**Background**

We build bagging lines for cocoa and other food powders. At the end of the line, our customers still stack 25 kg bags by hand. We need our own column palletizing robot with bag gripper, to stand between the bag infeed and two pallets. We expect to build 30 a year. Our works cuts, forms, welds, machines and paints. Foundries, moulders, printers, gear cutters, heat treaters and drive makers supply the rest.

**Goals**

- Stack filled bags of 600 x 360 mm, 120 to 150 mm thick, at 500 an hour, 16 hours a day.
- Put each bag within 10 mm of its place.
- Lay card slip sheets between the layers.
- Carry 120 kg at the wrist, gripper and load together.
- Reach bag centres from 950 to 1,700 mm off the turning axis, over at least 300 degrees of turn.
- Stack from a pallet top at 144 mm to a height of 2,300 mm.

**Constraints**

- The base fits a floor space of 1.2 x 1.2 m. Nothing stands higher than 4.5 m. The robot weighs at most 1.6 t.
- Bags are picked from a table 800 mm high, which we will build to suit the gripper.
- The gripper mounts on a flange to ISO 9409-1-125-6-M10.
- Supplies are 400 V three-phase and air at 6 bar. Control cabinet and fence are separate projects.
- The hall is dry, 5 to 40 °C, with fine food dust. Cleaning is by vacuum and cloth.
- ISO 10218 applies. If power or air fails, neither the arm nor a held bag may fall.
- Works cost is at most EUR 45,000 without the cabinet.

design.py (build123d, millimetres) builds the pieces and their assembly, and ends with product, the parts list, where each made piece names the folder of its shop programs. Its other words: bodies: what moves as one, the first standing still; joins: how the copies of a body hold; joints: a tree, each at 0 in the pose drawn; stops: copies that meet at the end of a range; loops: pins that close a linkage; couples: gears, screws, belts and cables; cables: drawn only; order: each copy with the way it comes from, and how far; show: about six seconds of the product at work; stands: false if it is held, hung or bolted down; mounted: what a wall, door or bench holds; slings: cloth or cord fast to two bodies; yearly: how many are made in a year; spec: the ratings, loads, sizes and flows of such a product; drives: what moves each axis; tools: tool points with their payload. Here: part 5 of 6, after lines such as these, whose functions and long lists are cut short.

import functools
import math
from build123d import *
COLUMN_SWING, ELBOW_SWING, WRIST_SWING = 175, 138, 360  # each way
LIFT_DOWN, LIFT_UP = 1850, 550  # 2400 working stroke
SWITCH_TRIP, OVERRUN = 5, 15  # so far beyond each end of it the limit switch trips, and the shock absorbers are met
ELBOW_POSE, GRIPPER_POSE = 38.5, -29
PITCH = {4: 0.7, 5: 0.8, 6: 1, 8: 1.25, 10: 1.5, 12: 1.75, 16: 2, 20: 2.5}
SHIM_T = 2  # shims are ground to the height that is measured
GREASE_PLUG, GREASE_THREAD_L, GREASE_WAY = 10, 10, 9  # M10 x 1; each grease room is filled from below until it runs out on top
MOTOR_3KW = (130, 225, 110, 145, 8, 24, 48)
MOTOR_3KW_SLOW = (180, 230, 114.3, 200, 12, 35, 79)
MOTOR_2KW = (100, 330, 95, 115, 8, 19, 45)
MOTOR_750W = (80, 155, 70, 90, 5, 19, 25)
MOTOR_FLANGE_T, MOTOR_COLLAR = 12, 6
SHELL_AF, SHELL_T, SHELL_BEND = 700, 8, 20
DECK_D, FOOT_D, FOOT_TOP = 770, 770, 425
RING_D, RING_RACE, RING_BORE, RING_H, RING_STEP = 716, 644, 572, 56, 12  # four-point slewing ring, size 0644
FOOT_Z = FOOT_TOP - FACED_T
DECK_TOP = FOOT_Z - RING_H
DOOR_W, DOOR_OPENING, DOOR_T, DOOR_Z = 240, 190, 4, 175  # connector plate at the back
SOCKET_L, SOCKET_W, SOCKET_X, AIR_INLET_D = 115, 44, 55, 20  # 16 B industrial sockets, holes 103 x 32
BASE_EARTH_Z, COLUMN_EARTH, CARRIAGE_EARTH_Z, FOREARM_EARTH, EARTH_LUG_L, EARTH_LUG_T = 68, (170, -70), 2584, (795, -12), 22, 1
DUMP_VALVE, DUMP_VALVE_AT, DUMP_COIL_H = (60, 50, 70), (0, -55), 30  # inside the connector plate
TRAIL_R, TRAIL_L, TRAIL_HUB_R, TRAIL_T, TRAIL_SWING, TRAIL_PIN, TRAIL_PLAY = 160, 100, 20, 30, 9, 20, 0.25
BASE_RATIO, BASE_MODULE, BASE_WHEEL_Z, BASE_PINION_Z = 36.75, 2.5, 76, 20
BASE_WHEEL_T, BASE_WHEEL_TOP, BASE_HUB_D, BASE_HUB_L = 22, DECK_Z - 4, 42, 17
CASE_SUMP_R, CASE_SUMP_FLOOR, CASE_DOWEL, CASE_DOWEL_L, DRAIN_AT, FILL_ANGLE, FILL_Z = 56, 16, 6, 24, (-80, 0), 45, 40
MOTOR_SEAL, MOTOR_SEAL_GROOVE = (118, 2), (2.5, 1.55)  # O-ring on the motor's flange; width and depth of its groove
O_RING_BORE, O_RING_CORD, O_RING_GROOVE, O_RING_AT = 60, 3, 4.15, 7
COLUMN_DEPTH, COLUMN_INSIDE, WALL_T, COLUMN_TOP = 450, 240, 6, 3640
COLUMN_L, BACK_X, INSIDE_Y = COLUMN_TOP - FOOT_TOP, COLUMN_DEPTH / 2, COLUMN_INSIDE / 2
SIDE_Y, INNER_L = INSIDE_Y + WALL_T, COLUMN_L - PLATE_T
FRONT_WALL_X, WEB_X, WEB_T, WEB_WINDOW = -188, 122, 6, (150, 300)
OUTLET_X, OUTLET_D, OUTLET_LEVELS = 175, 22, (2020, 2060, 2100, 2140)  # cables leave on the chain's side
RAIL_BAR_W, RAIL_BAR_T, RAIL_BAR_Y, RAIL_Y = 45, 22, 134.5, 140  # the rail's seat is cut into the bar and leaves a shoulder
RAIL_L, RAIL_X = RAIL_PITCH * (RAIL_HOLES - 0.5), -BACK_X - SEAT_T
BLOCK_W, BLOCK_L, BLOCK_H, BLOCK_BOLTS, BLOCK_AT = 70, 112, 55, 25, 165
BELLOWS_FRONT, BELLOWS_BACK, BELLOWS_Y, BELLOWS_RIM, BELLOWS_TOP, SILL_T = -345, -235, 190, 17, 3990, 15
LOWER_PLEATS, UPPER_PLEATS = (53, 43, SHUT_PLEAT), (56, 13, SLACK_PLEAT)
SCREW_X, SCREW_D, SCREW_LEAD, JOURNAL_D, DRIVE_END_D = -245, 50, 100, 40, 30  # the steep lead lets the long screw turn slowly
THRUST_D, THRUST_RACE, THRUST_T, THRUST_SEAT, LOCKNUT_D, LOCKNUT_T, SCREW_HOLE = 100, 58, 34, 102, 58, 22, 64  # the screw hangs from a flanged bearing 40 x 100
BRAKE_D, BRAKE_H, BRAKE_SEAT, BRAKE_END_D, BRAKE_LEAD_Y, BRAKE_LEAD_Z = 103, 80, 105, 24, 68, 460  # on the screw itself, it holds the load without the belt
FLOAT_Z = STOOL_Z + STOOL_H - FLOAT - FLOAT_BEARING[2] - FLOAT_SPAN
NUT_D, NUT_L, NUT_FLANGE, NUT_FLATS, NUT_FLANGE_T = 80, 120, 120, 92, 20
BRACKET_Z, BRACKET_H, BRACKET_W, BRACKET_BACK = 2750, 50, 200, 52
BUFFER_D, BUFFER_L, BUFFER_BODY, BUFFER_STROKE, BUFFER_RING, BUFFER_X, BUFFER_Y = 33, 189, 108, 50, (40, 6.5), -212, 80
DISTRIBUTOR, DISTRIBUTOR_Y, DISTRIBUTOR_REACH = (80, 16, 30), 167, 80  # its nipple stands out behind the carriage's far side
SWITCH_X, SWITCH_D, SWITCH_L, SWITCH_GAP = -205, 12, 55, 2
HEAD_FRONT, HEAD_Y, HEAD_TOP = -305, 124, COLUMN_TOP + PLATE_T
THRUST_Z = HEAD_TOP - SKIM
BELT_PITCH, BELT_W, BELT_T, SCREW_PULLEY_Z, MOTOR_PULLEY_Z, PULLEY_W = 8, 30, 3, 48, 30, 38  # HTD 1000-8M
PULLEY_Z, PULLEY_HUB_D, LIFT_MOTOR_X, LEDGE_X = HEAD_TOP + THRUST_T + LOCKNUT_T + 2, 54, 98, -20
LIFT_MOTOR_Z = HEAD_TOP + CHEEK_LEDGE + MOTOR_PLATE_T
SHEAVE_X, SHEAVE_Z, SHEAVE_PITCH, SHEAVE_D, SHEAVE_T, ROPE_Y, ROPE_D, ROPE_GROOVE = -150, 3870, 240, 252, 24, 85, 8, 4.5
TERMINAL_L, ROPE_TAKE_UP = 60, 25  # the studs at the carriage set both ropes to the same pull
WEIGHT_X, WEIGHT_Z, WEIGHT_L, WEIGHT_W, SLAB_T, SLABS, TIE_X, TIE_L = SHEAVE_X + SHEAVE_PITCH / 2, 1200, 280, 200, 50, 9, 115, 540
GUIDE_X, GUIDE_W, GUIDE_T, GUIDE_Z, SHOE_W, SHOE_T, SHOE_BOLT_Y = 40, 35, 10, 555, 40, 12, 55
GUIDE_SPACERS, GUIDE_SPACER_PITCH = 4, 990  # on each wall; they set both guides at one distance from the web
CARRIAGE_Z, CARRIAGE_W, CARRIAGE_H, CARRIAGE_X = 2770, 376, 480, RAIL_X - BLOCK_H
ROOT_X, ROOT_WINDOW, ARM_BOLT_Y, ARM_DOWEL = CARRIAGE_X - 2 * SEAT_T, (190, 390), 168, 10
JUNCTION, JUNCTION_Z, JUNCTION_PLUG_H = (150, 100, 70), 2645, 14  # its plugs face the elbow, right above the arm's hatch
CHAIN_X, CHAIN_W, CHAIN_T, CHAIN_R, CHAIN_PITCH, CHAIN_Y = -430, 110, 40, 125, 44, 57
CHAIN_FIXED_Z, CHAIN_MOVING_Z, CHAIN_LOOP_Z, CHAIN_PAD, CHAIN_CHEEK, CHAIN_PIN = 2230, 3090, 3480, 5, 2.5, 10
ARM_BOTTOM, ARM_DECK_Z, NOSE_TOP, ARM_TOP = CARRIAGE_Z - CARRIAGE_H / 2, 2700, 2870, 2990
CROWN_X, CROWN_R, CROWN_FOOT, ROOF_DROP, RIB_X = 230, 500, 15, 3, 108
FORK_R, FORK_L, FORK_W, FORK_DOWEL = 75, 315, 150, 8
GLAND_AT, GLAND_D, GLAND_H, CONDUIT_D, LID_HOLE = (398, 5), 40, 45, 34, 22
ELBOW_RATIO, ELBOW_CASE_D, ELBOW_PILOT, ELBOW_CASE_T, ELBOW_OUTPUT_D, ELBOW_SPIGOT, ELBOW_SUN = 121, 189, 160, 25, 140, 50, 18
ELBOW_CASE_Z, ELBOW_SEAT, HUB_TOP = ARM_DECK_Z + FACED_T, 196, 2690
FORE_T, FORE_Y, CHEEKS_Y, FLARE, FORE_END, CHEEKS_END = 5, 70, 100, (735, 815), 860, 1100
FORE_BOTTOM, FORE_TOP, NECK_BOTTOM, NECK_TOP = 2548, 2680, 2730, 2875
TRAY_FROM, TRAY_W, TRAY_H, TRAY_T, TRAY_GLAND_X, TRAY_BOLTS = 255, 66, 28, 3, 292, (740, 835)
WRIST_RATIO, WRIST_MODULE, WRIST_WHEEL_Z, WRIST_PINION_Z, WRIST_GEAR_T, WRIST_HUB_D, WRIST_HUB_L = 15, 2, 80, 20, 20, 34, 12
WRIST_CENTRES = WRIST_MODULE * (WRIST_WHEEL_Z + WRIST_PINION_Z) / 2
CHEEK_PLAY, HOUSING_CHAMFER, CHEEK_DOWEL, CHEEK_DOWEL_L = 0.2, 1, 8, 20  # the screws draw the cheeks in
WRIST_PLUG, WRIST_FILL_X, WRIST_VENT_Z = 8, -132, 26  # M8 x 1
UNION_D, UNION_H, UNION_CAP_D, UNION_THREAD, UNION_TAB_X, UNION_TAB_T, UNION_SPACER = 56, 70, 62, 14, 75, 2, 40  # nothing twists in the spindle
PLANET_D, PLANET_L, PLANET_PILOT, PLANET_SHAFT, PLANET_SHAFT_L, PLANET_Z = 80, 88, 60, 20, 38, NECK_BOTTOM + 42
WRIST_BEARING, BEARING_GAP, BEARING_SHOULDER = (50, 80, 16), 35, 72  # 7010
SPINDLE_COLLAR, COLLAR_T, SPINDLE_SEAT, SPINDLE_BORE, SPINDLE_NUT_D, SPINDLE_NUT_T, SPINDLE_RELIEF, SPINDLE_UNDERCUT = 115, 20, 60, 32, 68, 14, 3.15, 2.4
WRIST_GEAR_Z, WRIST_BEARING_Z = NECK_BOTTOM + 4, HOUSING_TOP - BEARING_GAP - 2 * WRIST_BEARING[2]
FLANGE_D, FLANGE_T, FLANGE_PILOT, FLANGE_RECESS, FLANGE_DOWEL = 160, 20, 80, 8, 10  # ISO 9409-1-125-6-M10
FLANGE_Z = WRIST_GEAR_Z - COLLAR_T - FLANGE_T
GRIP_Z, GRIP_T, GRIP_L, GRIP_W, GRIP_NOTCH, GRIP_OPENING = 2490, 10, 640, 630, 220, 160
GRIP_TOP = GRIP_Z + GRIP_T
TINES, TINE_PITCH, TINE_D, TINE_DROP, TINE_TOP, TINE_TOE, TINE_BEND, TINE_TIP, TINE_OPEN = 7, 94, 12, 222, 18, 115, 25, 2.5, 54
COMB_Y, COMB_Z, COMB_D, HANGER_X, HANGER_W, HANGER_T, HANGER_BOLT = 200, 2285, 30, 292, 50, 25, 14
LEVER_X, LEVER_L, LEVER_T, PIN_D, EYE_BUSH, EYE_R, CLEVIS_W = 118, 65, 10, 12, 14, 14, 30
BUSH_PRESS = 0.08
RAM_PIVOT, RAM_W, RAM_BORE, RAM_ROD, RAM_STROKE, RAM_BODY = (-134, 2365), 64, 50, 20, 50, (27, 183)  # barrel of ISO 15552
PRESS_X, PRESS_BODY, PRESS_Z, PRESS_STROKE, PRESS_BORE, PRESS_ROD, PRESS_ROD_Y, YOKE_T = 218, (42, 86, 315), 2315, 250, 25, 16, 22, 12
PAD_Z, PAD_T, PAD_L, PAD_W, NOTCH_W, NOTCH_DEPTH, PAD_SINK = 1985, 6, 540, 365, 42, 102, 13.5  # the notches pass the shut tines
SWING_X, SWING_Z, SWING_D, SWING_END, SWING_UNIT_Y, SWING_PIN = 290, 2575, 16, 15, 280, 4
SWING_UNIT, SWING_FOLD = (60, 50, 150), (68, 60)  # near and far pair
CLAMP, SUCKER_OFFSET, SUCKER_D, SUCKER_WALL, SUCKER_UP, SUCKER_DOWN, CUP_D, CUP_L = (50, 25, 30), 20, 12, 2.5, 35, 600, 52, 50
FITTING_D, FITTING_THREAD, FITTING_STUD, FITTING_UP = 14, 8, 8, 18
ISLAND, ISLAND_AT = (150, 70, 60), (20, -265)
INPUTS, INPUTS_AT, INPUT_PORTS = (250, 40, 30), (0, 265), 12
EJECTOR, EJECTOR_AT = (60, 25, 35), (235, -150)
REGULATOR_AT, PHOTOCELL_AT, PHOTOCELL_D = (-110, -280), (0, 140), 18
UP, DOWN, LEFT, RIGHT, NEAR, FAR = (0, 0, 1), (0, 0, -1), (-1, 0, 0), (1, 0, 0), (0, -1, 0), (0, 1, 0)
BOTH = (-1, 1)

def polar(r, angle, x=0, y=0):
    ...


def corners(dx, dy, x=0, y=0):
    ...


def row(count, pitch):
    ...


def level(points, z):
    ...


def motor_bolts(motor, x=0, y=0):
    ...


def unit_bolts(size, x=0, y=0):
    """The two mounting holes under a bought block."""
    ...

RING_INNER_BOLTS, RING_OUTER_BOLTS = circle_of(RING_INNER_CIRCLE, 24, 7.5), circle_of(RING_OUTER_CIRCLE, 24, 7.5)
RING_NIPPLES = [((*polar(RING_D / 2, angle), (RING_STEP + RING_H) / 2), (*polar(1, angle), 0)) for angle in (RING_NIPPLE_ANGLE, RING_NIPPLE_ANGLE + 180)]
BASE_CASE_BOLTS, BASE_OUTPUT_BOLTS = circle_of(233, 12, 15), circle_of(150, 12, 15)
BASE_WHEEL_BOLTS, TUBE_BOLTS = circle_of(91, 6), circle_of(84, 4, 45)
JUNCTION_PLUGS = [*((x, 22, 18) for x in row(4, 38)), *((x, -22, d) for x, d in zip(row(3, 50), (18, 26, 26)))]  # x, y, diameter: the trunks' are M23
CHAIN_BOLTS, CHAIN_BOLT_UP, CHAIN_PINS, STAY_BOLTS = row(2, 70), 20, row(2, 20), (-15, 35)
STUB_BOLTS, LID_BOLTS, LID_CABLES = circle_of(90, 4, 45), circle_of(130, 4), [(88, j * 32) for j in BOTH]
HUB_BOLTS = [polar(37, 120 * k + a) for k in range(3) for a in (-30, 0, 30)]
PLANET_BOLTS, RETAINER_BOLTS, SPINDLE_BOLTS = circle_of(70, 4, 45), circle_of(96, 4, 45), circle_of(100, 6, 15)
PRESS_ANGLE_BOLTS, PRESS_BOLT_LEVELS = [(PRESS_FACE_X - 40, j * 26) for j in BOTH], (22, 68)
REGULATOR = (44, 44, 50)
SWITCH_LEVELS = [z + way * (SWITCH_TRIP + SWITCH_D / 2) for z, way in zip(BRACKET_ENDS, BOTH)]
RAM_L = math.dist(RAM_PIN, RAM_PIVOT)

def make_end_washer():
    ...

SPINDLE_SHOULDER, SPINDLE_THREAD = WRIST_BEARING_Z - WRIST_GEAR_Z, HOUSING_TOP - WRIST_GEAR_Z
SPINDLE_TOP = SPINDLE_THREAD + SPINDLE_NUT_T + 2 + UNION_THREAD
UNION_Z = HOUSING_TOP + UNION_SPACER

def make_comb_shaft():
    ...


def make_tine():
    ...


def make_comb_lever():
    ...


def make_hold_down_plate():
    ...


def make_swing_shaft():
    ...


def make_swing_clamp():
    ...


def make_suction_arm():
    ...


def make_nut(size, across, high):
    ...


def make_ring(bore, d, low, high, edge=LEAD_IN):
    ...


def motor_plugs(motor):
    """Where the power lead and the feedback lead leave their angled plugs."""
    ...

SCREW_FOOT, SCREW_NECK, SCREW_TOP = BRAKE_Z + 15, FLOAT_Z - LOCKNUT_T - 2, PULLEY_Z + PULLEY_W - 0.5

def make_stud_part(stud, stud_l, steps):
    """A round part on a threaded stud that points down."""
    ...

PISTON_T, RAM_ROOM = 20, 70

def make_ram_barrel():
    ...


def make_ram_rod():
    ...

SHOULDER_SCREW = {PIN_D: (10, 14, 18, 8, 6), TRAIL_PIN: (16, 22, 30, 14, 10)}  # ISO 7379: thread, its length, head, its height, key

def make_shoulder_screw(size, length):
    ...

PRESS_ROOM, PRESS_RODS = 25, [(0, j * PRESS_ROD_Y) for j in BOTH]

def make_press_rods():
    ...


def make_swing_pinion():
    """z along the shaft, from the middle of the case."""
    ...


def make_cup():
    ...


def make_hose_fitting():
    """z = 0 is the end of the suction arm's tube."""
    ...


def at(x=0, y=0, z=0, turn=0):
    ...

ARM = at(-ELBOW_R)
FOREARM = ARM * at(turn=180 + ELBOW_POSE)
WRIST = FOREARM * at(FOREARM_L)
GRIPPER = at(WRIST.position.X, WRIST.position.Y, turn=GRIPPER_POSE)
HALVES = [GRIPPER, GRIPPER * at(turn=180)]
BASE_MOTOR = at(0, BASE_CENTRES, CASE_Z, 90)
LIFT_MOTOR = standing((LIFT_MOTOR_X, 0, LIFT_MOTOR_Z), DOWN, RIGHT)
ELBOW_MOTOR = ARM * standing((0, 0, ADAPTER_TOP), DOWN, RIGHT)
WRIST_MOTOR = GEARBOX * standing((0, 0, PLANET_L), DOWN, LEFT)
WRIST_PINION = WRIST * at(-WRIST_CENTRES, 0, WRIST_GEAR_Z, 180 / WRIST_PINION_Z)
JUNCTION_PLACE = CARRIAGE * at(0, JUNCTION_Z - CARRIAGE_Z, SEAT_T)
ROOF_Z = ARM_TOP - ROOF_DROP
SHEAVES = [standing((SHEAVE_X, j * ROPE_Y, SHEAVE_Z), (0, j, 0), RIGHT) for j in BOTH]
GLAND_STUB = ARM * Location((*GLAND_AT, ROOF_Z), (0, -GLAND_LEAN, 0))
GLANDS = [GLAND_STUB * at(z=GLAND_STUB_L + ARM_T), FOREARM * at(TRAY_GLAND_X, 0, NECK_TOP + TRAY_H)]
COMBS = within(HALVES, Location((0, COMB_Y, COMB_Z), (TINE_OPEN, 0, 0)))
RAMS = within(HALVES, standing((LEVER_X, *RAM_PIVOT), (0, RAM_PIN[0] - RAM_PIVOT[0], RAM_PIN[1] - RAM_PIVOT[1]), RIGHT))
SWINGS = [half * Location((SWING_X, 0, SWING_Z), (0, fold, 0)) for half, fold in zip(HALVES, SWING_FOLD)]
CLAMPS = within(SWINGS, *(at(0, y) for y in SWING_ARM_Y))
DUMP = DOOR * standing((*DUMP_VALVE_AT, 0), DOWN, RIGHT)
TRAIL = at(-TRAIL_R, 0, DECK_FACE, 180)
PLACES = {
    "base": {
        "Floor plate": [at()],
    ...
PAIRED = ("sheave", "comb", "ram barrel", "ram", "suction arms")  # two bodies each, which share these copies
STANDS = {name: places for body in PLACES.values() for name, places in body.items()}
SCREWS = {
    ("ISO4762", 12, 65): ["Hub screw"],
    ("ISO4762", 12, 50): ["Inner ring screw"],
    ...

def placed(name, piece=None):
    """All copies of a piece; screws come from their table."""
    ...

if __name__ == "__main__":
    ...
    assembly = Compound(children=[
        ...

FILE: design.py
        *placed("Photocell", make_stud_part(PHOTOCELL_D, 30, [(24, 0), (24, 5), (PHOTOCELL_D, 5), (PHOTOCELL_D, 30), (0, 30)])),  # Photocell
        *placed("Comb shaft", make_comb_shaft()),  # Comb shaft
        *placed("Tine", make_tine()),  # Tine
        *placed("Comb lever", make_comb_lever()),  # Comb lever
        *placed("Lever bush", make_ring(PIN_D, EYE_BUSH + BUSH_PRESS, 0, LEVER_T, 0.3)),  # Lever bush
        *placed("Comb washer", make_end_washer()),  # Comb washer
        *placed("Comb screw"),  # Comb screw
        *placed("Tine cylinder", make_ram_barrel()),  # Tine cylinder
        *placed("Barrel pin", make_shoulder_screw(PIN_D, CLEVIS_W)),  # Barrel pin
        *placed("Barrel pin nut", make_nut(10, 16, 11.4)),  # Barrel pin nut
        *placed("Tine cylinder rod", make_ram_rod()),  # Tine cylinder rod
        *placed("Rod pin", make_shoulder_screw(PIN_D, CLEVIS_W)),  # Rod pin
        *placed("Rod pin nut", make_nut(10, 16, 11.4)),  # Rod pin nut
        *placed("Hold-down plate", make_hold_down_plate()),  # Hold-down plate
        *placed("Press cylinder rods", make_press_rods()),  # Press cylinder rods
        *placed("Plate screw"),  # Plate screw
        *placed("Swing shaft", make_swing_shaft()),  # Swing shaft
        *placed("Swing unit pinion", make_swing_pinion()),  # Swing unit pinion
        *placed("Pinion pin", make_ring(0, SWING_PIN, 0, 28, 0.4)),  # Pinion pin
        *placed("Swing clamp", make_swing_clamp()),  # Swing clamp
        *placed("Clamp pin", make_ring(0, SWING_PIN, 0, 28, 0.4)),  # Clamp pin
        *placed("Suction arm", make_suction_arm()),  # Suction arm
        *placed("Clamp screw"),  # Clamp screw
        *placed("Hose fitting", make_hose_fitting()),  # Hose fitting
        *placed("Suction cup", make_cup()),  # Suction cup
    ])


# ======================================================================== what each piece is

CREAM, STAINLESS, ALUMINIUM, BLACK = "#e6e2d3 paint", "stainless steel", "aluminium", "black paint"
S235, SS304, AL6061, CRMO = "mild steel S235", "stainless steel 304", "aluminium 6061-T6", "alloy steel 42CrMo4"

MADE = {
    (S235, CREAM): [
        "Floor plate", "Pedestal front", "Pedestal back", "Gusset", "Deck", "Stop lug", "Connector plate", "Foot", "Foot stop", "Foot hatch", "Tie bar", "Column side", "Column chain side",
        "Column front", "Column web", "Rail bar", "Back bar", "Weight guide", "Guide spacer", "Weight rest", "Top frame", "Buffer lug", "Bellows sill", "Trough stay",
        "Head plate", "Head cheek", "Lift motor plate", "Carriage plate", "Arm root", "Arm wall", "Arm prow", "Arm deck", "Arm floor", "Arm roof",
        "Arm rib", "Arm stop", "Gland stub", "Gland plate", "Nose lid", "Fork plate", "Forearm hub", "Forearm wall", "Forearm back", "Forearm belly", "Forearm end", "Forearm stop",
    ],
    (S235, BLACK): ["Weight slab", "Weight end", "Bellows cap"],
    (S235, "zinc steel"): ["Deck stop", "Cable tube", "Output shim", "Fork shim", "Bearing stool", "Pulley washer", "Comb washer", "Sheave spacer", "Nut bracket", "Bearing sleeve", "Bearing retainer", "Ram stay", "Screw spacer"],
    (CRMO, "blackened steel"): ["Base wheel", "Base pinion", "Sheave", "Sheave axle", "Fork stub", "Wrist spindle", "Wrist wheel", "Wrist pinion", "Tool flange", "Centring ring"],
    (SS304, STAINLESS): [
        "Chain trough", "Lower back cover", "Upper back cover", "Hood half", "Carriage cover", "Carriage frame", "Chain post", "Cable tray", "Wrist box",
        "Wrist box side", "Comb shaft", "Tine", "Comb lever", "Fence rod", "Fence tie", "Swing shaft", "Suction arm",
    ],
    (AL6061, ALUMINIUM): [
        "Gear case", "Motor adapter", "Wrist housing", "Wrist pan", "Neck plate", "Neck post", "Gripper frame", "Side plate", "Comb hanger",
        "Press angle", "Hold-down plate", "Swing clamp",
    ],
    (AL6061, "black anodised aluminium"): ["Side spacer"],
    ("acetal (POM)", "white plastic"): ["Weight shoe"],
}
FOLDERS = {"Pulley washer": "end_washer", "Comb washer": "end_washer", "Foot stop": "stop_block", "Arm stop": "elbow_stop", "Forearm stop": "elbow_stop"}

STANDARD = {
    f"ISO2338 {CASE_DOWEL}x{CASE_DOWEL_L}": ["Gear case dowel"],
    f"ISO2338 {ARM_DOWEL}x30": ["Arm dowel", "Ring dowel"],
    f"ISO2338 {FORK_DOWEL}x30": ["Fork dowel"],
    f"ISO2338 {FLANGE_DOWEL}x24": ["Flange dowel"],
    f"ISO2338 {SWING_PIN}x28": ["Pinion pin", "Clamp pin"],
    f"ORING {O_RING_BORE}x{O_RING_CORD}": ["Tube O-ring"],
    f"ORING {MOTOR_SEAL[0]}x{MOTOR_SEAL[1]}": ["Motor O-ring"],
    f"ROD M16x{TIE_L}": ["Tie rod"],
    "ISO7089 M8": ["Shoe washer"],
    "ISO7040 M16": ["Tie nut"],
    "ISO4032 M12": ["Rope nut", "Rope locknut"],
    "ISO4035 M12x1": ["Switch nut"],
    "ISO7040 M10": ["Barrel pin nut", "Rod pin nut"],
    "BEARING 6205": ["Sheave bearing inner", "Sheave bearing outer"],
    **{f"{standard} M{size}x{length}": names for (standard, size, length), names in SCREWS.items()},
}

BOUGHT = {  # what it is, finish: its pieces and their grams
    ("wedge anchor M20 with washer and nut", "zinc steel"): {"Anchor": 250},
    ("keyed industrial socket 16 B with modular inserts to 400 V 40 A and earth contact", "grey paint"): {"Socket": 200},
    ("push-in air bulkhead M20 x 1.5 for 10 mm hose", "nickel"): {"Air inlet": 70},
    ("bulkhead nut M20 x 1.5", "nickel"): {"Air inlet nut": 12},
    ("crimped ring lug M6 for 6 mm2", "tin"): {"Base earth lug": 2, "Column earth lug": 2, "Carriage earth lug": 2, "Forearm earth lug": 2},
    ("taper plug DIN 906 M10 x 1", "zinc steel"): {"Grease plug": 4, "Outlet plug": 4, "Vent plug": 4},
    ("taper plug DIN 906 M8 x 1", "zinc steel"): {"Wrist plug": 2},
    ("grease nipple DIN 71412 M10 x 1", "zinc steel"): {"Ring nipple": 7, "Hub nipple": 7},
    ("progressive grease distributor with five outlets and a long nipple", "zinc steel"): {"Grease distributor": 300},
    (f"pull dowel ISO 8735 {CHEEK_DOWEL} x {CHEEK_DOWEL_L}", "steel"): {"Cheek dowel": 7},
    ("two-channel safety dump and soft-start air valve 24 V, 3/2, with spool monitoring and silencer", "dark grey plastic"): {"Dump valve": 700},
    ("circlip DIN 472 52 x 2", "blackened steel"): {"Sheave circlip": 8},
    ("sealed four-point slewing ring 572 x 716 x 56, with two dowel holes true to its race", "blackened steel"): {"Slewing ring inner": 21000, "Slewing ring outer": 24000},
    (f"hollow cycloidal reducer 120C, {BASE_RATIO}:1, with its output seal and O-rings", "steel"): {"Base reducer case": 7000, "Base reducer output": 11500, "Base reducer input": 1100},
    ("column servo motor 400 V 3 kW 3000 rpm with shaft seal, PTC thermal protector, 24 V brake and absolute encoder", BLACK): {"Base motor": 9500, "Base motor rotor": 4000},
    ("lift servo motor 400 V 3 kW 1000 rpm, 28.6 N m (86 peak), with PTC thermal protector, 24 V brake and absolute encoder", BLACK): {"Lift motor": 17500, "Lift motor rotor": 7500},
    ("elbow servo motor 400 V 2 kW 3000 rpm with shaft seal, PTC thermal protector, 24 V brake and absolute encoder", BLACK): {"Elbow motor": 6800, "Elbow motor rotor": 2700},
    ("wrist servo motor 400 V 0.75 kW 3000 rpm with PTC thermal protector, 24 V brake and absolute encoder", BLACK): {"Wrist motor": 2700, "Wrist motor rotor": 900},
    (f"cycloidal reducer 80N, {ELBOW_RATIO}:1, with its output seal and O-rings", "steel"): {"Elbow reducer case": 3400, "Elbow reducer output": 5900, "Elbow reducer input": 550},
    (f"planetary gearbox size 80, {WRIST_RATIO}:1, 4 arcmin, with taper roller output", "steel"): {"Wrist gearbox": 1800, "Wrist gearbox output": 750, "Wrist gearbox input": 150},
    (f"ball screw {SCREW_D} x {SCREW_LEAD}, four starts, with flanged nut and machined ends", "steel"): {"Ball screw": 47000, "Ball nut": 3600},
    ("sealed flanged ball screw bearing 40 x 100 x 34", "steel"): {"Thrust bearing outer": 1200, "Thrust bearing inner": 350},
    ("sealed double-row angular contact ball bearing 3008, 40 x 68 x 21", "steel"): {"Floating bearing outer": 130, "Floating bearing inner": 120},
    ("spring-applied twin-disc holding brake 24 V, 32 N m, with encoder, for a 24 mm keyed shaft", BLACK): {"Screw brake": 3000, "Screw brake hub": 600},
    ("rotary union for 10 mm air hose, 10 bar, with eight slip rings for fieldbus and 24 V 4 A", ALUMINIUM): {"Rotary union": 450, "Rotary union rotor": 400},
    ("sealed ball bearing 6013-2RS", "steel"): {"Fork bearing inner": 160, "Fork bearing outer": 270},
    ("sealed angular contact ball bearing 7010", "steel"): {"Wrist bearing inner": 100, "Wrist bearing outer": 160},
    ("linear guide size 35, profile rail with ball blocks", "steel"): {"Rail": 19500, "Ball block": 1400},
    ("slotted locknut M40 x 1.5 with locking screws", "blackened steel"): {"Screw locknut": 220},
    ("slotted locknut M50 x 1.5 with locking screws", "blackened steel"): {"Spindle nut": 170},
    (f"flanged toothed pulley HTD 8M, {SCREW_PULLEY_Z} teeth", "blackened steel"): {"Screw pulley": 3200},
    (f"flanged toothed pulley HTD 8M, {MOTOR_PULLEY_Z} teeth", "blackened steel"): {"Motor pulley": 1100},
    (f"high-torque toothed belt HTD 1000-8M with aramid cords, {BELT_W} wide", "black rubber"): {"Belt": 140},
    ("lip seal 65 x 80 x 8, NBR", "black rubber"): {"Tube seal": 25},
    ("lip seal 115 x 135 x 9, NBR", "black rubber"): {"Wrist seal": 55},
    (f"lower bellows, {LOWER_PLEATS[0]} pleats of 0.25 coated fabric, with hook-and-loop ends", "black fabric"): {"Bellows lower": 2400},
    (f"upper bellows, {UPPER_PLEATS[0]} pleats of 0.25 coated fabric, with hook-and-loop ends", "black fabric"): {"Bellows upper": 2400},
    (f"energy chain {CHAIN_W} x {CHAIN_T}, R {CHAIN_R}", "black plastic"): {"Energy chain": 1500},
    ("locking fixed end bracket of the energy chain", "black plastic"): {"Chain foot": 60},
    ("locking moving end bracket of the energy chain", "black plastic"): {"Chain head": 60},
    (f"hydraulic shock absorber M33 x 1.5, {BUFFER_STROKE} stroke, 330 J, self-compensating", "blackened steel"): {"Buffer": 630},
    ("lock ring M33 x 1.5", "blackened steel"): {"Buffer ring": 20},
    ("polyurethane buffer 50 x 40 on an M10 stud", "black rubber"): {"Stop buffer": 100},
    ("polyurethane pad 40 x 16 x 8, 95 Shore A", "black rubber"): {"Stop pad": 6},
    ("rubber blanking plug 20", "grey rubber"): {"Side plug": 5},
    ("rubber grommet 22", "black rubber"): {"Grommet": 3, "Brake grommet": 3},
    ("split rubber grommet 22 for 2 mm sheet", "black rubber"): {"Lid grommet": 2},
    ("spacer sleeve 8.4 x 12 x 12", "zinc steel"): {"Shoe sleeve": 5},
    ("inductive limit switch M12, 24 V, 4 mm range, normally closed", "nickel"): {"Limit switch": 25},
    ("swaged rope end M12 for 8 mm wire rope", "zinc steel"): {"Weight rope end": 100, "Carriage rope end": 170},
    ("junction box 150 x 100 x 70 with two M23 and five M17 keyed plugs", "grey plastic"): {"Junction box": 700},
    ("swivel conduit gland M40 x 1.5", "black plastic"): {"Arm gland": 55, "Tray gland": 55},
    ("gland nut M40 x 1.5", "black plastic"): {"Arm gland nut": 5, "Tray gland nut": 5},
    ("spacer sleeve 5.5 x 12 x 25", "zinc steel"): {"Tray spacer": 22},
    ("spacer sleeve 5.5 x 12 x 40", "zinc steel"): {"Union spacer": 28},
    ("flanged plain bush 30 x 34 x 27, polymer", "dark grey plastic"): {"Comb bush": 8},
    ("plain bush 12 x 14 x 10, polymer", "dark grey plastic"): {"Lever bush": 1, "Stay bush": 1},
    (f"cushioned air cylinder {RAM_BORE} x {RAM_STROKE} with clevises for 12 mm pins, throttles and two reed switches", ALUMINIUM): {"Tine cylinder": 1400, "Tine cylinder rod": 700},
    (f"twin-rod air cylinder {PRESS_BORE} x {PRESS_STROKE} with throttles and two reed switches", ALUMINIUM): {"Press cylinder": 1900, "Press cylinder rods": 900},
    ("air rotary actuator 5 N m, swing set by screws from 30 to 90 degrees, with hollow pinion and two reed switches", BLACK): {"Swing unit": 1000, "Swing unit pinion": 230},
    ("pillow block 16 with plain bearing", BLACK): {"Pillow block": 330},
    ("shoulder screw ISO 7379 12 x 30, M10", "blackened steel"): {"Barrel pin": 45, "Rod pin": 45},
    ("shoulder screw ISO 7379 20 x 30, M16", "blackened steel"): {"Stop pin": 175},
    ("valve island 24 V with IO-Link head, six 5/2 valves, two pilot check plates with hand bleed and two regulator plates", "dark grey plastic"): {"Valve island": 750},
    ("fieldbus input and output block 24 V with twelve M12 ports: hybrid feed, IO-Link master and ten of two channels", "black plastic"): {"Input block": 400},
    ("vacuum ejector 24 V with valve and switch", "black plastic"): {"Ejector": 90},
    ("air regulator with gauge and pressure switch", "black plastic"): {"Regulator": 250},
    ("photocell M18 with background suppression, 24 V", "nickel"): {"Photocell": 45},

    ("push-in stud fitting M8 x 1 with sealant on its thread, for 6 mm hose", "nickel"): {"Hose fitting": 18},
    (f"bellows suction cup {CUP_D}, NBR", "black rubber"): {"Suction cup": 35},
}
MATERIAL_OF = {"grey rubber": "rubber EPDM", "black rubber": "rubber NBR", "black fabric": "fabric", "black plastic": "PA6"}


def thread(points, way, size, depth, pitch=None, male=False):
    """Threads of a bought part, from the face that looks along way."""
    return [{"male": male, "d": size, "pitch": pitch or PITCH[size], "from": list(p), "to": list(Vector(p) - Vector(way) * depth)} for p in points]


def stud(size, length, pitch=None, top=0):
    return thread([(0, 0, top)], UP, size, length, pitch, True)


def bore_thread(size, high):
    return thread([(0, 0, high)], UP, size, high, 1.5)


def foot_threads(size):
    return thread(level(unit_bolts(size), 0), DOWN, 6, 12)


THREADS = {
    "Air inlet": stud(AIR_INLET_D, 16, 1.5),
    "Air inlet nut": bore_thread(AIR_INLET_D, 6),
    **{f"{what} plug": stud(GREASE_PLUG, 8, 1) for what in ("Grease", "Outlet", "Vent")},
    **{f"{where} nipple": stud(GREASE_PLUG, 6, 1) for where in ("Ring", "Hub")},
    "Wrist plug": stud(WRIST_PLUG, 8, 1),
    "Dump valve": foot_threads(DUMP_VALVE),
    "Slewing ring outer": thread(level(RING_OUTER_BOLTS, RING_H), UP, 12, 26) + [one for point, way in RING_NIPPLES for one in thread([point], way, GREASE_PLUG, GREASE_THREAD_L, 1)],
    "Base reducer output": thread(level(BASE_OUTPUT_BOLTS, RING_H - SHIM_T), UP, 12, 24),
    "Base reducer input": thread(level(BASE_WHEEL_BOLTS, BASE_WHEEL_TOP - DECK_TOP), DOWN, 6, 11.5),
    "Elbow reducer output": thread(level(HUB_BOLTS, HUB_TOP - ELBOW_CASE_Z), DOWN, 12, 24),
    "Elbow reducer input": thread([(-19, 0, 24)], LEFT, 6, 9.5),
    "Wrist gearbox": thread(level(PLANET_BOLTS, 0), DOWN, 6, 12) + thread(level(motor_bolts(MOTOR_750W), PLANET_L), UP, 5, 12),
    "Ball block": thread([(-BLOCK_H, y, z) for y, z in corners(BLOCK_BOLTS, BLOCK_BOLTS)], LEFT, 8, 13),
    "Ball screw": thread([(0, 0, SCREW_TOP)], UP, 10, 22) + stud(JOURNAL_D, FLOAT_Z - SCREW_NECK, 1.5, FLOAT_Z) + stud(JOURNAL_D, PULLEY_Z - THRUST_Z - THRUST_T, 1.5, PULLEY_Z),
    "Screw locknut": bore_thread(JOURNAL_D, LOCKNUT_T),
    "Spindle nut": bore_thread(WRIST_BEARING[0], SPINDLE_NUT_T),
    "Rotary union rotor": thread([(0, 0, WRIST_GEAR_Z + SPINDLE_TOP - UNION_Z)], UP, WRIST_BEARING[0], UNION_THREAD, 1.5),
    "Motor pulley": thread([(-PULLEY_HUB_D / 2, 0, (PULLEY_W + LIFT_MOTOR_Z - MOTOR_COLLAR - PULLEY_Z) / 2)], LEFT, 6, (PULLEY_HUB_D - MOTOR_3KW_SLOW[5]) / 2),
    **{f"Chain {end}": thread([(x, 0, 0) for x in CHAIN_BOLTS], FAR, 6, 11) for end in ("foot", "head")},
    "Buffer": stud(BUFFER_D, BUFFER_BODY, 1.5, BUFFER_BODY - BUFFER_L),
    "Buffer ring": bore_thread(BUFFER_D, BUFFER_RING[1]),
    "Stop buffer": stud(10, 18),
    "Stop pin": stud(*SHOULDER_SCREW[TRAIL_PIN][:2], top=-TRAIL_T - TRAIL_PLAY),
    "Limit switch": stud(SWITCH_D, SWITCH_L, 1, SWITCH_L),
    "Hose fitting": stud(FITTING_THREAD, FITTING_STUD, 1),
    "Photocell": stud(PHOTOCELL_D, 30, 1),
    "Weight rope end": stud(12, 18),
    "Carriage rope end": stud(12, BRACKET_H + 2 * ROPE_TAKE_UP),
    **{f"{where} gland": stud(GLAND_D, 13, 1.5) for where in ("Arm", "Tray")},
    **{f"{where} gland nut": bore_thread(GLAND_D, 6) for where in ("Arm", "Tray")},
    **{f"{end} pin": stud(10, 14, top=-CLEVIS_W) for end in ("Barrel", "Rod")},
    "Press cylinder": thread([(-PRESS_BODY[0] / 2, 0, GRIP_TOP + z - PRESS_Z) for z in PRESS_BOLT_LEVELS], LEFT, 8, 14),
    "Press cylinder rods": thread(level(PRESS_RODS, PAD_Z + PAD_T - PRESS_Z), DOWN, 6, 14),
    "Swing unit": foot_threads(SWING_UNIT),
    "Pillow block": foot_threads(SWING_UNIT),
    "Valve island": foot_threads(ISLAND),
    "Input block": foot_threads(INPUTS),
    "Ejector": foot_threads(EJECTOR),
    "Regulator": foot_threads(REGULATOR),
}

PIECES = {
    **{name: {"folder": FOLDERS.get(name, name.lower().replace(" ", "_").replace("-", "_")), "material": material, "finish": finish} for (material, finish), names in MADE.items() for name in names},
    **{name: {"bought": what} for what, names in STANDARD.items() for name in names},
    **{name: {"bought": what, "finish": finish, "grams": grams} | ({"material": MATERIAL_OF[finish]} if finish in MATERIAL_OF else {}) for (what, finish), parts in BOUGHT.items() for name, grams in parts.items()},
}
for name, threads in THREADS.items():
    PIECES[name]["threads"] = threads
for name in ("Back cover screw", "Hood screw", "Carriage cover screw", "Carriage frame screw", "Box screw", "Cheek screw", "Fork screw", "Stub screw", "Comb screw", "Plate screw", "Fence screw", "Hanger screw", "Unit screw", "Trough screw", "Chain head screw"):
    PIECES[name]["finish"] = STAINLESS
PIECES["Outer ring screw"]["finish"] = CREAM
PIECES["Wrist spindle"]["threads"] = stud(WRIST_BEARING[0], SPINDLE_TOP - SPINDLE_THREAD, 1.5, SPINDLE_TOP)


# ======================================================================== bodies and joins

SIDES = (1, 2)


def numbered(name, side=None):
    """The copies of a piece with their places: all, or those of one of two sides."""
    every = [(f"{name}-{k}", place) for k, place in enumerate(STANDS[name], 1)]
    half = len(every) // 2
    return every if side is None else every[:half] if side == 1 else every[half:]


def copies(*names, side=None):
    return [copy for name in names for copy, _ in numbered(name, side)]


BODIES = {}
for body, members in PLACES.items():
    BODIES |= {f"{body} {side}": copies(*members, side=side) for side in SIDES} if body in PAIRED else {body: copies(*members)}


def joined(kind, host, *names):
    """Each copy of the named pieces is joined to the copy of the host that it belongs to."""
    hosts = copies(host)
    return [[copy, hosts[k * len(hosts) // len(STANDS[name])], kind] for name in names for k, copy in enumerate(copies(name))]


JOINS = [  # steel is MAG welded with 4 to 6 mm fillets, stainless TIG welded
    *joined("weld", "Floor plate", "Pedestal front", "Pedestal back", "Gusset"),
    *joined("weld", "Deck", "Pedestal front", "Pedestal back", "Stop lug"),
    *joined("weld", "Pedestal front", "Pedestal back"),
    *([gusset, f"Pedestal {half}-1", "weld"] for gusset, half in zip(copies("Gusset"), ("back", "back", "front", "front"))),
    *joined("weld", "Foot", "Column side", "Column chain side", "Column front", "Bellows sill", "Foot stop", "Weight rest"),
    *joined("weld", "Column side", "Column front", "Column web", "Tie bar", "Top frame"),
    *joined("weld", "Column chain side", "Column front", "Column web", "Tie bar", "Top frame", "Trough stay"),
    *([bar, wall, "weld"] for name in ("Rail bar", "Back bar", "Weight guide", "Weight rest", "Buffer lug") for bar, wall in zip(copies(name), 2 * copies("Column side", "Column chain side"))),
    *joined("weld", "Weight guide", "Guide spacer"),
    *([spacer, web, "weld"] for side in SIDES for spacer, web in zip(copies("Guide spacer", side=side), sorted(GUIDE_SPACERS // 2 * copies("Column web")))),
    *joined("weld", "Column front", "Buffer lug"),
    *joined("weld", "Head plate", "Head cheek"),
    *joined("weld", "Arm root", "Arm wall", "Arm prow", "Arm floor", "Arm deck", "Arm roof"),
    *joined("weld", "Arm prow", "Arm floor", "Arm deck"),
    *joined("weld", "Arm wall", "Arm deck", "Arm rib", "Arm roof"),
    *joined("weld", "Arm deck", "Arm rib", "Arm stop"),
    *joined("weld", "Gland stub", "Arm roof", "Gland plate"),
    *joined("weld", "Forearm back", "Forearm stop"),
    *joined("weld", "Forearm wall", "Forearm hub", "Forearm back", "Forearm belly", "Forearm end"),
    *joined("weld", "Forearm hub", "Forearm back", "Forearm belly"),
    [*copies("Hood half"), "weld"],
    *joined("weld", "Wrist box", "Wrist box side"),
    *joined("weld", "Comb shaft", "Tine", "Comb lever"),
    *joined("weld", "Fence tie", "Fence rod"),
    *joined("press", "Deck", "Gear case dowel", "Ring dowel"),
    *joined("press", "Base reducer output", "Tube seal"),
    *joined("snap", "Column side", "Side plug"),
    *joined("snap", "Column chain side", "Grommet"),
    *joined("snap", "Column front", "Brake grommet"),
    *joined("snap", "Nose lid", "Lid grommet"),
    *joined("press", "Sheave", "Sheave bearing outer"),
    *joined("snap", "Sheave", "Sheave circlip"),
    *joined("press", "Carriage plate", "Arm dowel"),
    *joined("press", "Arm floor", "Fork dowel"),
    *joined("glue", "Arm stop", "Stop pad"),
    *joined("press", "Fork stub", "Fork bearing inner"),
    *joined("press", "Forearm hub", "Fork bearing outer"),
    *joined("press", "Wrist spindle", "Wrist bearing inner"),
    *joined("press", "Wrist pan", "Wrist seal"),
    *joined("press", "Wrist housing", "Cheek dowel"),
    *joined("press", "Neck plate", "Flange dowel", "Centring ring"),
    *joined("press", "Comb hanger", "Comb bush"),
    *joined("press", "Comb lever", "Lever bush"),
    *joined("press", "Ram stay", "Stay bush"),
    *joined("press", "Swing shaft", "Pinion pin", "Clamp pin"),
    *joined("press", "Suction arm", "Suction cup"),
    *joined("snap", "Energy chain", "Chain foot", "Chain head"),
    # The bellows' ends are not glued fast: they pull off self-adhesive hook-and-loop tape
    ["Bellows lower-1", "Bellows sill-1", "glue"],
    ["Bellows lower-1", "Carriage frame-2", "glue"],
    ["Bellows upper-1", "Carriage frame-1", "glue"],
    ["Bellows upper-1", "Bellows cap-1", "glue"],
]


# ======================================================================== axes and drives


def spot(frame, point=(0, 0, 0)):
    return [round(v, 3) for v in (frame * Location(point)).position]


def toward(frame, way=UP):
    return [round(v, 6) for v in (frame * Location(way)).position - frame.position]


def joint(name, kind, on, moves, frame, way=UP, **more):
    return {"name": name, "type": kind, "on": on, "moves": moves, "at": spot(frame), "axis": toward(frame, way), **more}


TINE_STROKE = round(math.dist((COMB_Y, COMB_Z + LEVER_L), RAM_PIVOT) - RAM_L, 1)
TINES_SHUT, TINES_OPEN = ({f"tines {side}": stroke for side in SIDES} for stroke in (TINE_STROKE, 0))
LIFT_RANGE = [-LIFT_DOWN - OVERRUN, LIFT_UP + OVERRUN]  # from one pair of shock absorbers to the other; the working stroke lies inside the switches

JOINTS = [
    joint("column", "hinge", "base", "column", at(z=FOOT_Z), range=[-COLUMN_SWING, COLUMN_SWING]),
    joint("lift", "slide", "column", "carriage", at(RAIL_X, 0, CARRIAGE_Z), range=LIFT_RANGE),
    joint("elbow", "hinge", "carriage", "forearm", ARM * at(z=HUB_TOP), range=[-ELBOW_SWING - ELBOW_POSE, ELBOW_SWING - ELBOW_POSE]),
    joint("wrist", "hinge", "forearm", "gripper", WRIST * at(z=FLANGE_Z), range=[-WRIST_SWING, WRIST_SWING]),
    joint("stop lever", "hinge", "base", "stop lever", TRAIL, range=[-TRAIL_SWING, TRAIL_SWING]),
    joint("base input", "hinge", "base", "base input", at(z=DECK_TOP)),
    joint("base rotor", "hinge", "base", "base rotor", BASE_MOTOR),
    joint("lift screw", "hinge", "column", "lift screw", at(SCREW_X, 0, HEAD_TOP)),
    joint("lift rotor", "hinge", "column", "lift rotor", LIFT_MOTOR, DOWN),
    joint("counterweight", "slide", "column", "counterweight", at(GUIDE_X, 0, WEIGHT_Z), range=[-end for end in LIFT_RANGE[::-1]]),
    joint("elbow rotor", "hinge", "carriage", "elbow rotor", ELBOW_MOTOR, DOWN),
    joint("wrist pinion", "hinge", "forearm", "wrist pinion", WRIST_PINION),
    joint("wrist rotor", "hinge", "forearm", "wrist rotor", WRIST_MOTOR, DOWN),
    joint("hold-down", "slide", "gripper", "hold-down", GRIPPER * at(z=PRESS_Z), range=[0, PRESS_STROKE]),
]
for side, sheave, comb, ram, swing, fold in zip(SIDES, SHEAVES, COMBS, RAMS, SWINGS, SWING_FOLD):
    JOINTS += [
        joint(f"sheave {side}", "hinge", "column", f"sheave {side}", at(*sheave.position), FAR),
        joint(f"comb {side}", "hinge", "gripper", f"comb {side}", comb, RIGHT, range=[-TINE_OPEN, 0]),
        joint(f"ram pivot {side}", "hinge", "gripper", f"ram barrel {side}", ram, RIGHT, range=[-8, 8]),
        joint(f"tines {side}", "slide", f"ram barrel {side}", f"ram {side}", ram * at(z=RAM_ROOM), range=[0, TINE_STROKE]),
        joint(f"suction arms {side}", "hinge", "gripper", f"suction arms {side}", swing, FAR, range=[-fold, 0], after=TINES_SHUT),
    ]

COUPLES = [
    {"follows": "base input", "drive": "column", "ratio": -BASE_RATIO, "between": ["Base reducer input-1", "Base reducer output-1"], "unit": True},
    {"follows": "base rotor", "drive": "base input", "ratio": -BASE_WHEEL_Z / BASE_PINION_Z, "between": ["Base pinion-1", "Base wheel-1"]},
    {"follows": "lift screw", "drive": "lift", "ratio": -360 / SCREW_LEAD, "between": ["Ball screw-1", "Ball nut-1"], "unit": True},
    {"follows": "lift rotor", "drive": "lift screw", "between": ["Motor pulley-1", "Screw pulley-1"], "belt": "Belt-1"},
    {"follows": "counterweight", "drive": "lift", "ratio": -1, "cable": True},  # the two wire ropes
    {"follows": "elbow rotor", "drive": "elbow", "ratio": ELBOW_RATIO, "between": ["Elbow reducer input-1", "Elbow reducer output-1"], "unit": True},
    {"follows": "wrist pinion", "drive": "wrist", "ratio": -WRIST_WHEEL_Z / WRIST_PINION_Z, "between": ["Wrist pinion-1", "Wrist wheel-1"]},
    {"follows": "wrist rotor", "drive": "wrist pinion", "ratio": WRIST_RATIO, "between": ["Wrist gearbox input-1", "Wrist gearbox output-1"], "unit": True},
]

DRIVES = [  # motor torque x ratio x efficiency; the drives cap the peaks of column and elbow at what the reducers bear; cylinders pull and push
    {"joint": "column", "by": copies("Base motor", "Base motor rotor"), "rated": 1070, "peak": 2940, "speed": 128, "brake": True},
    {"joint": "lift", "by": copies("Lift motor", "Lift motor rotor"), "rated": 2250, "peak": 6800, "speed": 1000, "brake": True},  # the screw turns at 600 rpm, below its whirling speed
    {"joint": "elbow", "by": copies("Elbow motor", "Elbow motor rotor"), "rated": 620, "peak": 1850, "speed": 148, "brake": True},
    {"joint": "wrist", "by": copies("Wrist motor", "Wrist motor rotor"), "rated": 125, "peak": 280, "speed": 296, "brake": True},
    {"joint": "hold-down", "by": copies("Press cylinder", "Press cylinder rods", side=1), "rated": 230, "peak": 390, "speed": 500},  # with its twin, at 2 bar
    *({"joint": f"tines {side}", "by": copies("Tine cylinder", "Tine cylinder rod", side=side), "rated": 990, "peak": 1180, "speed": 200} for side in SIDES),  # at 6 bar
    *({"joint": f"suction arms {side}", "by": copies("Swing unit", "Swing unit pinion", side=side), "rated": 5, "peak": 5, "speed": 120} for side in SIDES),
]


# ======================================================================== cables, hoses and ropes


def on(body, frame, *points):
    """Points (x, y, z, heading) of a cable on one body."""
    return [[body, spot(frame, point[:3]), toward(frame, tuple(Vector(point[3]).normalized()))] for point in points]


def cable(d, finish, *stretches):
    return {"d": d, "finish": finish, "through": [point for stretch in stretches for point in stretch]}


def into_motor(body, frame, motor, plug):
    return on(body, frame, (*motor_plugs(motor)[plug], DOWN))


WORLD, POWER, SIGNAL, AIR, EARTH = Location(), "orange rubber", "black rubber", "#1f6b55 plastic", "green plastic"
LUG_MOUTH = (EARTH_LUG_L, 0, 3, LEFT)
SOCKET_Y = SHELL_AF / 2 + DOOR_T - 16
CHAIN_UP_Y, CHAIN_DOWN_Y = CHAIN_Y + CHAIN_R, CHAIN_Y - CHAIN_R
ARCH = (-750, -78, 3440)


def up_the_column(x, z, bore, y):
    """From the connector plate in a slack loop round the motor, up the cable tube and through the web into the duct.

    No line is tied between its socket and the duct's first bar: 1.3 m of torsion cable share the swing, 135 degrees a metre.
    """
    side = math.copysign(1, x)
    return (
        on("base", WORLD, (x, SOCKET_Y, z, NEAR), (side * 150, 180, z - 40, NEAR), (side * 90, bore[1], z - 95, (-side, 0, 0)), (*bore, DOOR_Z, UP))
        + on("column", WORLD, (*bore, FOOT_TOP + 20, UP), (WEB_X, y, 530, (2, 0, 1)), (OUTLET_X, y, 720, UP))
    )


def out_of_duct(y, z):
    return on("column", WORLD, (OUTLET_X, y, z - 140, UP), (OUTLET_X, INSIDE_Y - 6, z, FAR), (OUTLET_X, SIDE_Y + 12, z, FAR))


def through_chain(x, z):
    x += CHAIN_X
    return (
        on("column", WORLD, (OUTLET_X - 75, 215, z, LEFT), (BELLOWS_FRONT + 10, 215, z, LEFT), (x, CHAIN_UP_Y, CHAIN_FIXED_Z, UP), (x, CHAIN_UP_Y, CHAIN_LOOP_Z, UP), (x, CHAIN_Y, CHAIN_LOOP_Z + CHAIN_R, NEAR), (x, CHAIN_DOWN_Y, CHAIN_LOOP_Z, DOWN))
        + on("carriage", WORLD, (x, CHAIN_DOWN_Y, CHAIN_MOVING_Z, DOWN), (x, CHAIN_DOWN_Y, ROOF_Z - 15, DOWN))
    )


def junction_plug(k, way=UP):
    return on("carriage", JUNCTION_PLACE, (*JUNCTION_PLUGS[k][:2], JUNCTION[2] + JUNCTION_PLUG_H, way))


def in_arm(x, y, way):
    """Through the opening in the arm's deck."""
    return on("carriage", ARM, (x, y, ELBOW_CASE_Z, way))


def arch(x=0, y=0):
    """From the gland on the inner arm to that on the tray."""
    chord = GLANDS[1].position - GLANDS[0].position
    return (
        on("carriage", GLANDS[0], (x, y, GLAND_H, UP)) + on("carriage", WORLD, (ARCH[0], ARCH[1] + y, ARCH[2] + x, (chord.X, chord.Y, 0)))
        + on("forearm", WORLD, (*(GLANDS[1].position + Vector(-x, y, GLAND_H)), DOWN))
    )


def to_the_wrist(x, y, across):
    """Through the conduit, then along under the tray."""
    low = NECK_TOP + TRAY_H / 2
    return (
        on("carriage", GLAND_STUB, (x, y, -20, UP)) + arch(x, y)
        + on("forearm", WORLD, (*(GLANDS[1].position + Vector(-x, y, -15)), DOWN))
        + on("forearm", FOREARM, (TRAY_GLAND_X + 65, across, low - 55, RIGHT), (520, across, low, RIGHT), (FORE_END - 5, across, low, RIGHT))
    )


def into_union(side):
    return on("forearm", WRIST, (-WRIST_CENTRES, side * 62, NECK_TOP + 30, RIGHT), (-40, side * 68, UNION_Z + 38, RIGHT), (0, side * UNION_D / 2, UNION_Z + 40, (0, -side, 0)))


def down_the_spindle(side):
    """From the rotary union's rotor; these lines turn with the gripper."""
    return in_gripper((0, side * 7, WRIST_GEAR_Z + SPINDLE_TOP, DOWN), (0, side * 7, FLANGE_Z - 20, DOWN))


def grease_lines():
    """From the distributor to the four ball blocks and the ball nut, behind the carriage plate."""
    x, end, block_end = CARRIAGE_X + 9, DISTRIBUTOR[0] / 2, BLOCK_AT - BLOCK_L / 2
    frame = at(z=CARRIAGE_Z)
    lines = [[(x + 12, DISTRIBUTOR_Y, j * end, (0, 0, j)), (x + 6, RAIL_Y, j * block_end, (0, 0, j))] for j in BOTH]
    lines += [[(x, DISTRIBUTOR_Y, j * end, (0, 0, j)), *((x, y, j * (block_end - 22), NEAR) for y in (RAIL_Y - 25, 25 - RAIL_Y)), (x, -RAIL_Y, j * block_end, (0, 0, j))] for j in BOTH]
    z = BRACKET_Z - NUT_FLANGE_T / 2 - CARRIAGE_Z
    lines += [[(x, DISTRIBUTOR_Y - DISTRIBUTOR[1] / 2, z, NEAR), (x, ROPE_Y + 5, z, NEAR), (*polar(NUT_FLANGE / 2, 107, SCREW_X), z, (1, -1, 0))]]
    return [cable(4, "white plastic", on("carriage", frame, *line)) for line in lines]


def in_gripper(*points):
    return on("gripper", GRIPPER, *points)


def from_valve(k, port):
    return in_gripper((ISLAND_AT[0] + row(6, 20)[k], ISLAND_AT[1] + port * 15, GRIP_TOP + ISLAND[2], UP))


def input_port(k, way=UP):
    return in_gripper((row(INPUT_PORTS, 20)[k], INPUTS_AT[1], GRIP_TOP + INPUTS[2], way))


def gripper_lines(side, sign):
    """Hoses and leads of one half; sign is that of its x."""
    half, ram, over = HALVES[side - 1], RAMS[side - 1], GRIP_TOP + 115
    swing, press, tines = (5, 4, 3) if sign > 0 else (0, 1, 2)
    press_y, barrel = -PRESS_BODY[1] / 2, f"ram barrel {side}"
    across = [] if sign > 0 else [(-135, -170, over + 20, FAR), (-135, 190, over + 10, FAR)]
    along = [(165, 190, over - 20, NEAR), (165, -200, over - 20, NEAR)] if sign > 0 else []
    return [
        *(cable(6, AIR, from_valve(tines, port), in_gripper((sign * 28 + 4 * port, -150, over, FAR), (sign * 36, 18 * port - 10, GRIP_Z, DOWN)), on(barrel, ram, (-RAM_W / 2 - 40, -30, z, (1, 1.5, 0)), (-RAM_W / 2, 0, z, RIGHT))) for port, z in zip(BOTH if sign > 0 else BOTH[::-1], (RAM_BODY[0] + 15, RAM_BODY[1] - 15))),
        cable(6, AIR, from_valve(press, -1), in_gripper((sign * 140, -170, over + 8, (sign, 1, 0)), (sign * PRESS_X, press_y, over, FAR))),
        cable(6, AIR, from_valve(press, 1), in_gripper((sign * 140, -155, over - 8, (sign, 1, 0)), (sign * PRESS_X, -85, GRIP_TOP, DOWN), (sign * PRESS_X, -85, PRESS_Z + 60, DOWN), (sign * PRESS_X, press_y, PRESS_Z + 20, FAR))),
        *(cable(6, AIR, from_valve(swing, port), in_gripper(*((x + 4 * port, y, z, way) for x, y, z, way in across)), on("gripper", half, (SWING_X - SWING_UNIT[0] / 2, 12 * port - SWING_UNIT_Y, over, RIGHT))) for port in BOTH),
        *(
            cable(6, "red plastic", on("gripper", half, (EJECTOR_AT[0] + 17 * (j > 0), EJECTOR_AT[1], GRIP_TOP + EJECTOR[2], UP), (SWING_X + 10, EJECTOR_AT[1] + 30 * j, over, (1, j, 0)), (SWING_X + 55, j * 235, over - 25 * j, (0, j, 0))),
                  on(f"suction arms {side}", clamp, (-SUCKER_OFFSET, -30 * j, SUCKER_UP + FITTING_UP + 30, (0, j, 0)), (-SUCKER_OFFSET, 0, SUCKER_UP + FITTING_UP, DOWN)))
            for j, clamp in zip(BOTH, CLAMPS[2 * side - 2 :])
        ),
        cable(4, SIGNAL, input_port(9 if sign > 0 else 2), in_gripper((sign * 150, 150, over - 15, (sign, -1, 0)), (sign * PRESS_X, -press_y, over - 25, NEAR))),
        cable(4, SIGNAL, input_port(7 if sign > 0 else 6), in_gripper((sign * 30, 150, over - 20, NEAR), (sign * 50, 35, GRIP_Z, DOWN)), on(barrel, ram, (0, -RAM_W / 2 - 30, sum(RAM_BODY) / 2, FAR), (0, 2 - RAM_W / 2, sum(RAM_BODY) / 2, FAR))),
        cable(4, SIGNAL, input_port(11 if sign > 0 else 0), in_gripper(*along), on("gripper", half, (SWING_X - SWING_UNIT[0] / 2, -SWING_UNIT_Y, over - 35, RIGHT))),
    ]

# The cabinet (400 V three-phase, 8 kVA, main switch and 20 A breaker) holds the PLC, four servo drives with their motor protection,
# the fused 24 V supplies and the safety controller. The robot works inside a fence. The two-channel stop button, the gate's switch,
# either lift limit switch, or a difference between the lift's two encoders (a broken belt) drops the drives' torque-off inputs,
# the brake contactor, the dump valve and the valve supply. The cabinet plugs into the two sockets on the pedestal.
#   400 V   column drive, 7 A (21 A peak)     power socket, 4 x 2.5 mm2 with brake pair, to the base motor
#           lift drive, 8 A (24 A peak)       power socket, 4 x 2.5 mm2 with brake pair, up the duct to the lift motor
#           elbow drive, 5 A (15 A peak)      arm power trunk, junction box, 4 x 1.5 mm2 with brake pair, to the elbow motor
#           wrist drive, 2 A (6 A peak)       arm power trunk, junction box, 4 x 1 mm2 with brake pair, through the conduit to the wrist motor
#   24 V    brake supply, 5 A                 one contactor output for each of the five brakes: the four motors', in their power leads,
#                                             and the ball screw's, from the signal socket in one lead with its encoder's pairs
#           control supply, 4 A               signal socket: both lift limit switches and the dump valve's spool switches to safety inputs;
#                                             signal trunk, junction box, gripper lead and slip rings to the fieldbus block
#           valve supply, 2 A                 two safety outputs to the dump valve's coils, and one to the fieldbus block's outputs
#   bus     from the PLC                      the gripper lead has eight cores: two bus pairs, control supply and valve supply. The block reads
#                                             12 reed switches, 2 vacuum switches
#                                             2 ejectors' valves, and works the island's 6 valves by IO-Link
#   5 V     from each drive, 0.2 A            signal socket, a screened lead to each motor's absolute encoder and PTC
#   earth   power socket                      6 mm2 to a screw in pedestal and column, by the junction box to one in carriage and
#                                             forearm, and a core in each power lead to its motor; the gripper has only 24 V
#   6 bar   air inlet, dump valve             10 mm hose to the rotary union, and on to the regulator and the valve island; its check plates keep
#                                             the tines shut on a bag when the air is dumped, its regulator plates give the hold-down 2 bar
# Cable ties on the duct's bars and the chain's brackets, and the push-in fittings of cylinders and grease lines, are not drawn
CABLES = [
    cable(12, POWER, on("base", WORLD, (-SOCKET_X, SOCKET_Y, DOOR_Z + 30, NEAR)), into_motor("base", BASE_MOTOR, MOTOR_3KW, 0)),
    cable(8, SIGNAL, on("base", WORLD, (SOCKET_X, SOCKET_Y, DOOR_Z + 30, NEAR)), into_motor("base", BASE_MOTOR, MOTOR_3KW, 1)),
    *(
        cable(d, finish, up_the_column(x, DOOR_Z + 8, bore, y), on("column", WORLD, (OUTLET_X + 15, y, COLUMN_TOP - 60, UP), (OUTLET_X + 15, y, HEAD_TOP, UP), (*spot(LIFT_MOTOR, motor_plugs(MOTOR_3KW_SLOW)[plug])[:2], LIFT_MOTOR_Z - 20, UP)), into_motor("column", LIFT_MOTOR, MOTOR_3KW_SLOW, plug))
        for plug, (d, finish, x, bore, y) in enumerate([(12, POWER, -SOCKET_X, (-8, -16), -42), (8, SIGNAL, SOCKET_X, (9, -16), -22)])
    ),
    cable(16, SIGNAL, up_the_column(-SOCKET_X, DOOR_Z - 20, (-16, 2), 0), out_of_duct(0, OUTLET_LEVELS[3]), through_chain(-28, OUTLET_LEVELS[3]), in_arm(375, -80, DOWN), junction_plug(6, DOWN)),
    cable(14, SIGNAL, up_the_column(SOCKET_X, DOOR_Z - 10, (17, -1), 20), out_of_duct(20, OUTLET_LEVELS[2]), through_chain(0, OUTLET_LEVELS[2]), in_arm(365, -15, DOWN), junction_plug(5, DOWN)),
    *(
        cable(5, SIGNAL, up_the_column(SOCKET_X, DOOR_Z - 26 - 6 * k, (6 + 7 * k, 18 - 4 * k), 52 + 7 * k), out_of_duct(52 + 7 * k, OUTLET_LEVELS[0] - 8 * k + 4),
              on("column", WORLD, (OUTLET_X - 40, SIDE_Y + 45, OUTLET_LEVELS[0] - 8 * k + 4, LEFT), (-60, SIDE_Y + 6, OUTLET_LEVELS[0] + 200 * way[2], way), (-60, SIDE_Y + 6, z - 120 * way[2], way), (-170, SIDE_Y + 62, z, LEFT), (SWITCH_X, BRACKET_W / 2 + SWITCH_GAP + SWITCH_L, z, NEAR)))
        for k, (z, way) in enumerate(zip(SWITCH_LEVELS[::-1], (UP, DOWN)))
    ),
    *(
        cable(d, SIGNAL, junction_plug(k), in_arm(390, 1.7 * y, UP), on("carriage", ARM, (300, y, 2820, LEFT), (RIB_X + 30, y, ELBOW_CASE_Z + 75, LEFT), (x, y, NOSE_TOP - 25, UP), (x, y, NOSE_TOP + 15, UP)), into_motor("carriage", ELBOW_MOTOR, MOTOR_2KW, plug))
        for plug, (d, k, (x, y)) in enumerate(zip((10, 8), (3, 0), LID_CABLES))
    ),
    cable(CONDUIT_D, "black plastic", arch()),
    cable(9, SIGNAL, junction_plug(2), in_arm(400, -19, UP), to_the_wrist(-7, -7, 12), into_motor("forearm", WRIST_MOTOR, MOTOR_750W, 0)),
    cable(7, SIGNAL, junction_plug(1), in_arm(400, 19, UP), to_the_wrist(-7, 7, -12), into_motor("forearm", WRIST_MOTOR, MOTOR_750W, 1)),
    cable(8, SIGNAL, junction_plug(4), in_arm(375, 35, UP), to_the_wrist(7, 7, -22), into_union(-1)),
    cable(8, SIGNAL, down_the_spindle(1), in_gripper((0, 90, GRIP_TOP + 110, FAR), (-30, 215, GRIP_TOP + 90, FAR)), input_port(4, DOWN)),
    cable(10, SIGNAL, on("base", WORLD, (0, SOCKET_Y, DOOR_Z, NEAR)), on("base", DUMP, (0, -DUMP_VALVE[1] / 2, DUMP_VALVE[2] - 18, FAR))),
    cable(10, SIGNAL, on("base", DUMP, (-DUMP_VALVE[0] / 2, 0, DUMP_VALVE[2] - 18, LEFT)), up_the_column(SOCKET_X, DOOR_Z - 16, (-6, 17), 38)[1:], out_of_duct(38, OUTLET_LEVELS[1]), through_chain(28, OUTLET_LEVELS[1]),
          on("carriage", WORLD, (CHAIN_X + 15, -35, ROOF_Z - 90, FAR)), to_the_wrist(7, -7, 23), into_union(1)),
    cable(10, SIGNAL, down_the_spindle(-1), in_gripper((-10, -90, GRIP_TOP + 90, NEAR), (REGULATOR_AT[0], -190, GRIP_TOP + 28, NEAR), (REGULATOR_AT[0], REGULATOR_AT[1] + REGULATOR[1] / 2, GRIP_TOP + 28, NEAR))),
    cable(6, SIGNAL, on("base", WORLD, (SOCKET_X, SOCKET_Y, DOOR_Z - 38, NEAR)), on("base", DUMP, (2 - DUMP_VALVE[0] / 2, -10, DUMP_VALVE[2] + DUMP_COIL_H / 2, RIGHT))),
    cable(8, SIGNAL, up_the_column(SOCKET_X, DOOR_Z + 19, (3, 9), 0)[:-2], on("column", WORLD, (-60, 40, BRAKE_LEAD_Z + 35, LEFT), *((x, BRAKE_LEAD_Y, BRAKE_LEAD_Z, LEFT) for x in (FRONT_WALL_X + 20, SCREW_X + 10)))),
    cable(8, AIR, in_gripper((REGULATOR_AT[0] + REGULATOR[0] / 2, REGULATOR_AT[1], GRIP_TOP + 14, RIGHT), (ISLAND_AT[0] - ISLAND[0] / 2, REGULATOR_AT[1], GRIP_TOP + 14, RIGHT))),
    cable(6, AIR, in_gripper((ISLAND_AT[0] + ISLAND[0] / 2, ISLAND_AT[1], GRIP_TOP + 14, RIGHT), (150, -190, GRIP_TOP + 25, (1, 2, 0)), (EJECTOR_AT[0] - EJECTOR[0] / 2, EJECTOR_AT[1], GRIP_TOP + 14, RIGHT))),
    cable(6, AIR, in_gripper((REGULATOR_AT[0] - REGULATOR[0] / 2, REGULATOR_AT[1], GRIP_TOP + 30, LEFT), (-165, -150, GRIP_TOP + 70, FAR), (-160, 80, GRIP_TOP + 60, (0, 2, -1)), (EJECTOR[0] / 2 - EJECTOR_AT[0], -EJECTOR_AT[1], GRIP_TOP + 14, LEFT))),
    cable(6, SIGNAL, input_port(5), in_gripper((-35, 200, GRIP_TOP + 70, NEAR), (-40, -150, GRIP_TOP + 14, NEAR), (-40, ISLAND_AT[1] + ISLAND[1] / 2, GRIP_TOP + 14, NEAR))),
    cable(4, SIGNAL, input_port(8), in_gripper((25, 200, GRIP_TOP + 75, NEAR), (*PHOTOCELL_AT, GRIP_TOP + 30, DOWN))),
    cable(4, SIGNAL, input_port(3), in_gripper((-120, 170, GRIP_TOP + 80, NEAR), (-120, -170, GRIP_TOP + 70, NEAR), (REGULATOR_AT[0] - 12, REGULATOR_AT[1] + REGULATOR[1] / 2, GRIP_TOP + 42, NEAR))),
    cable(4, SIGNAL, input_port(10), in_gripper((135, 170, GRIP_TOP + 80, NEAR), (150, -90, GRIP_TOP + 80, NEAR), (EJECTOR_AT[0] - 17, EJECTOR_AT[1], GRIP_TOP + EJECTOR[2], DOWN))),
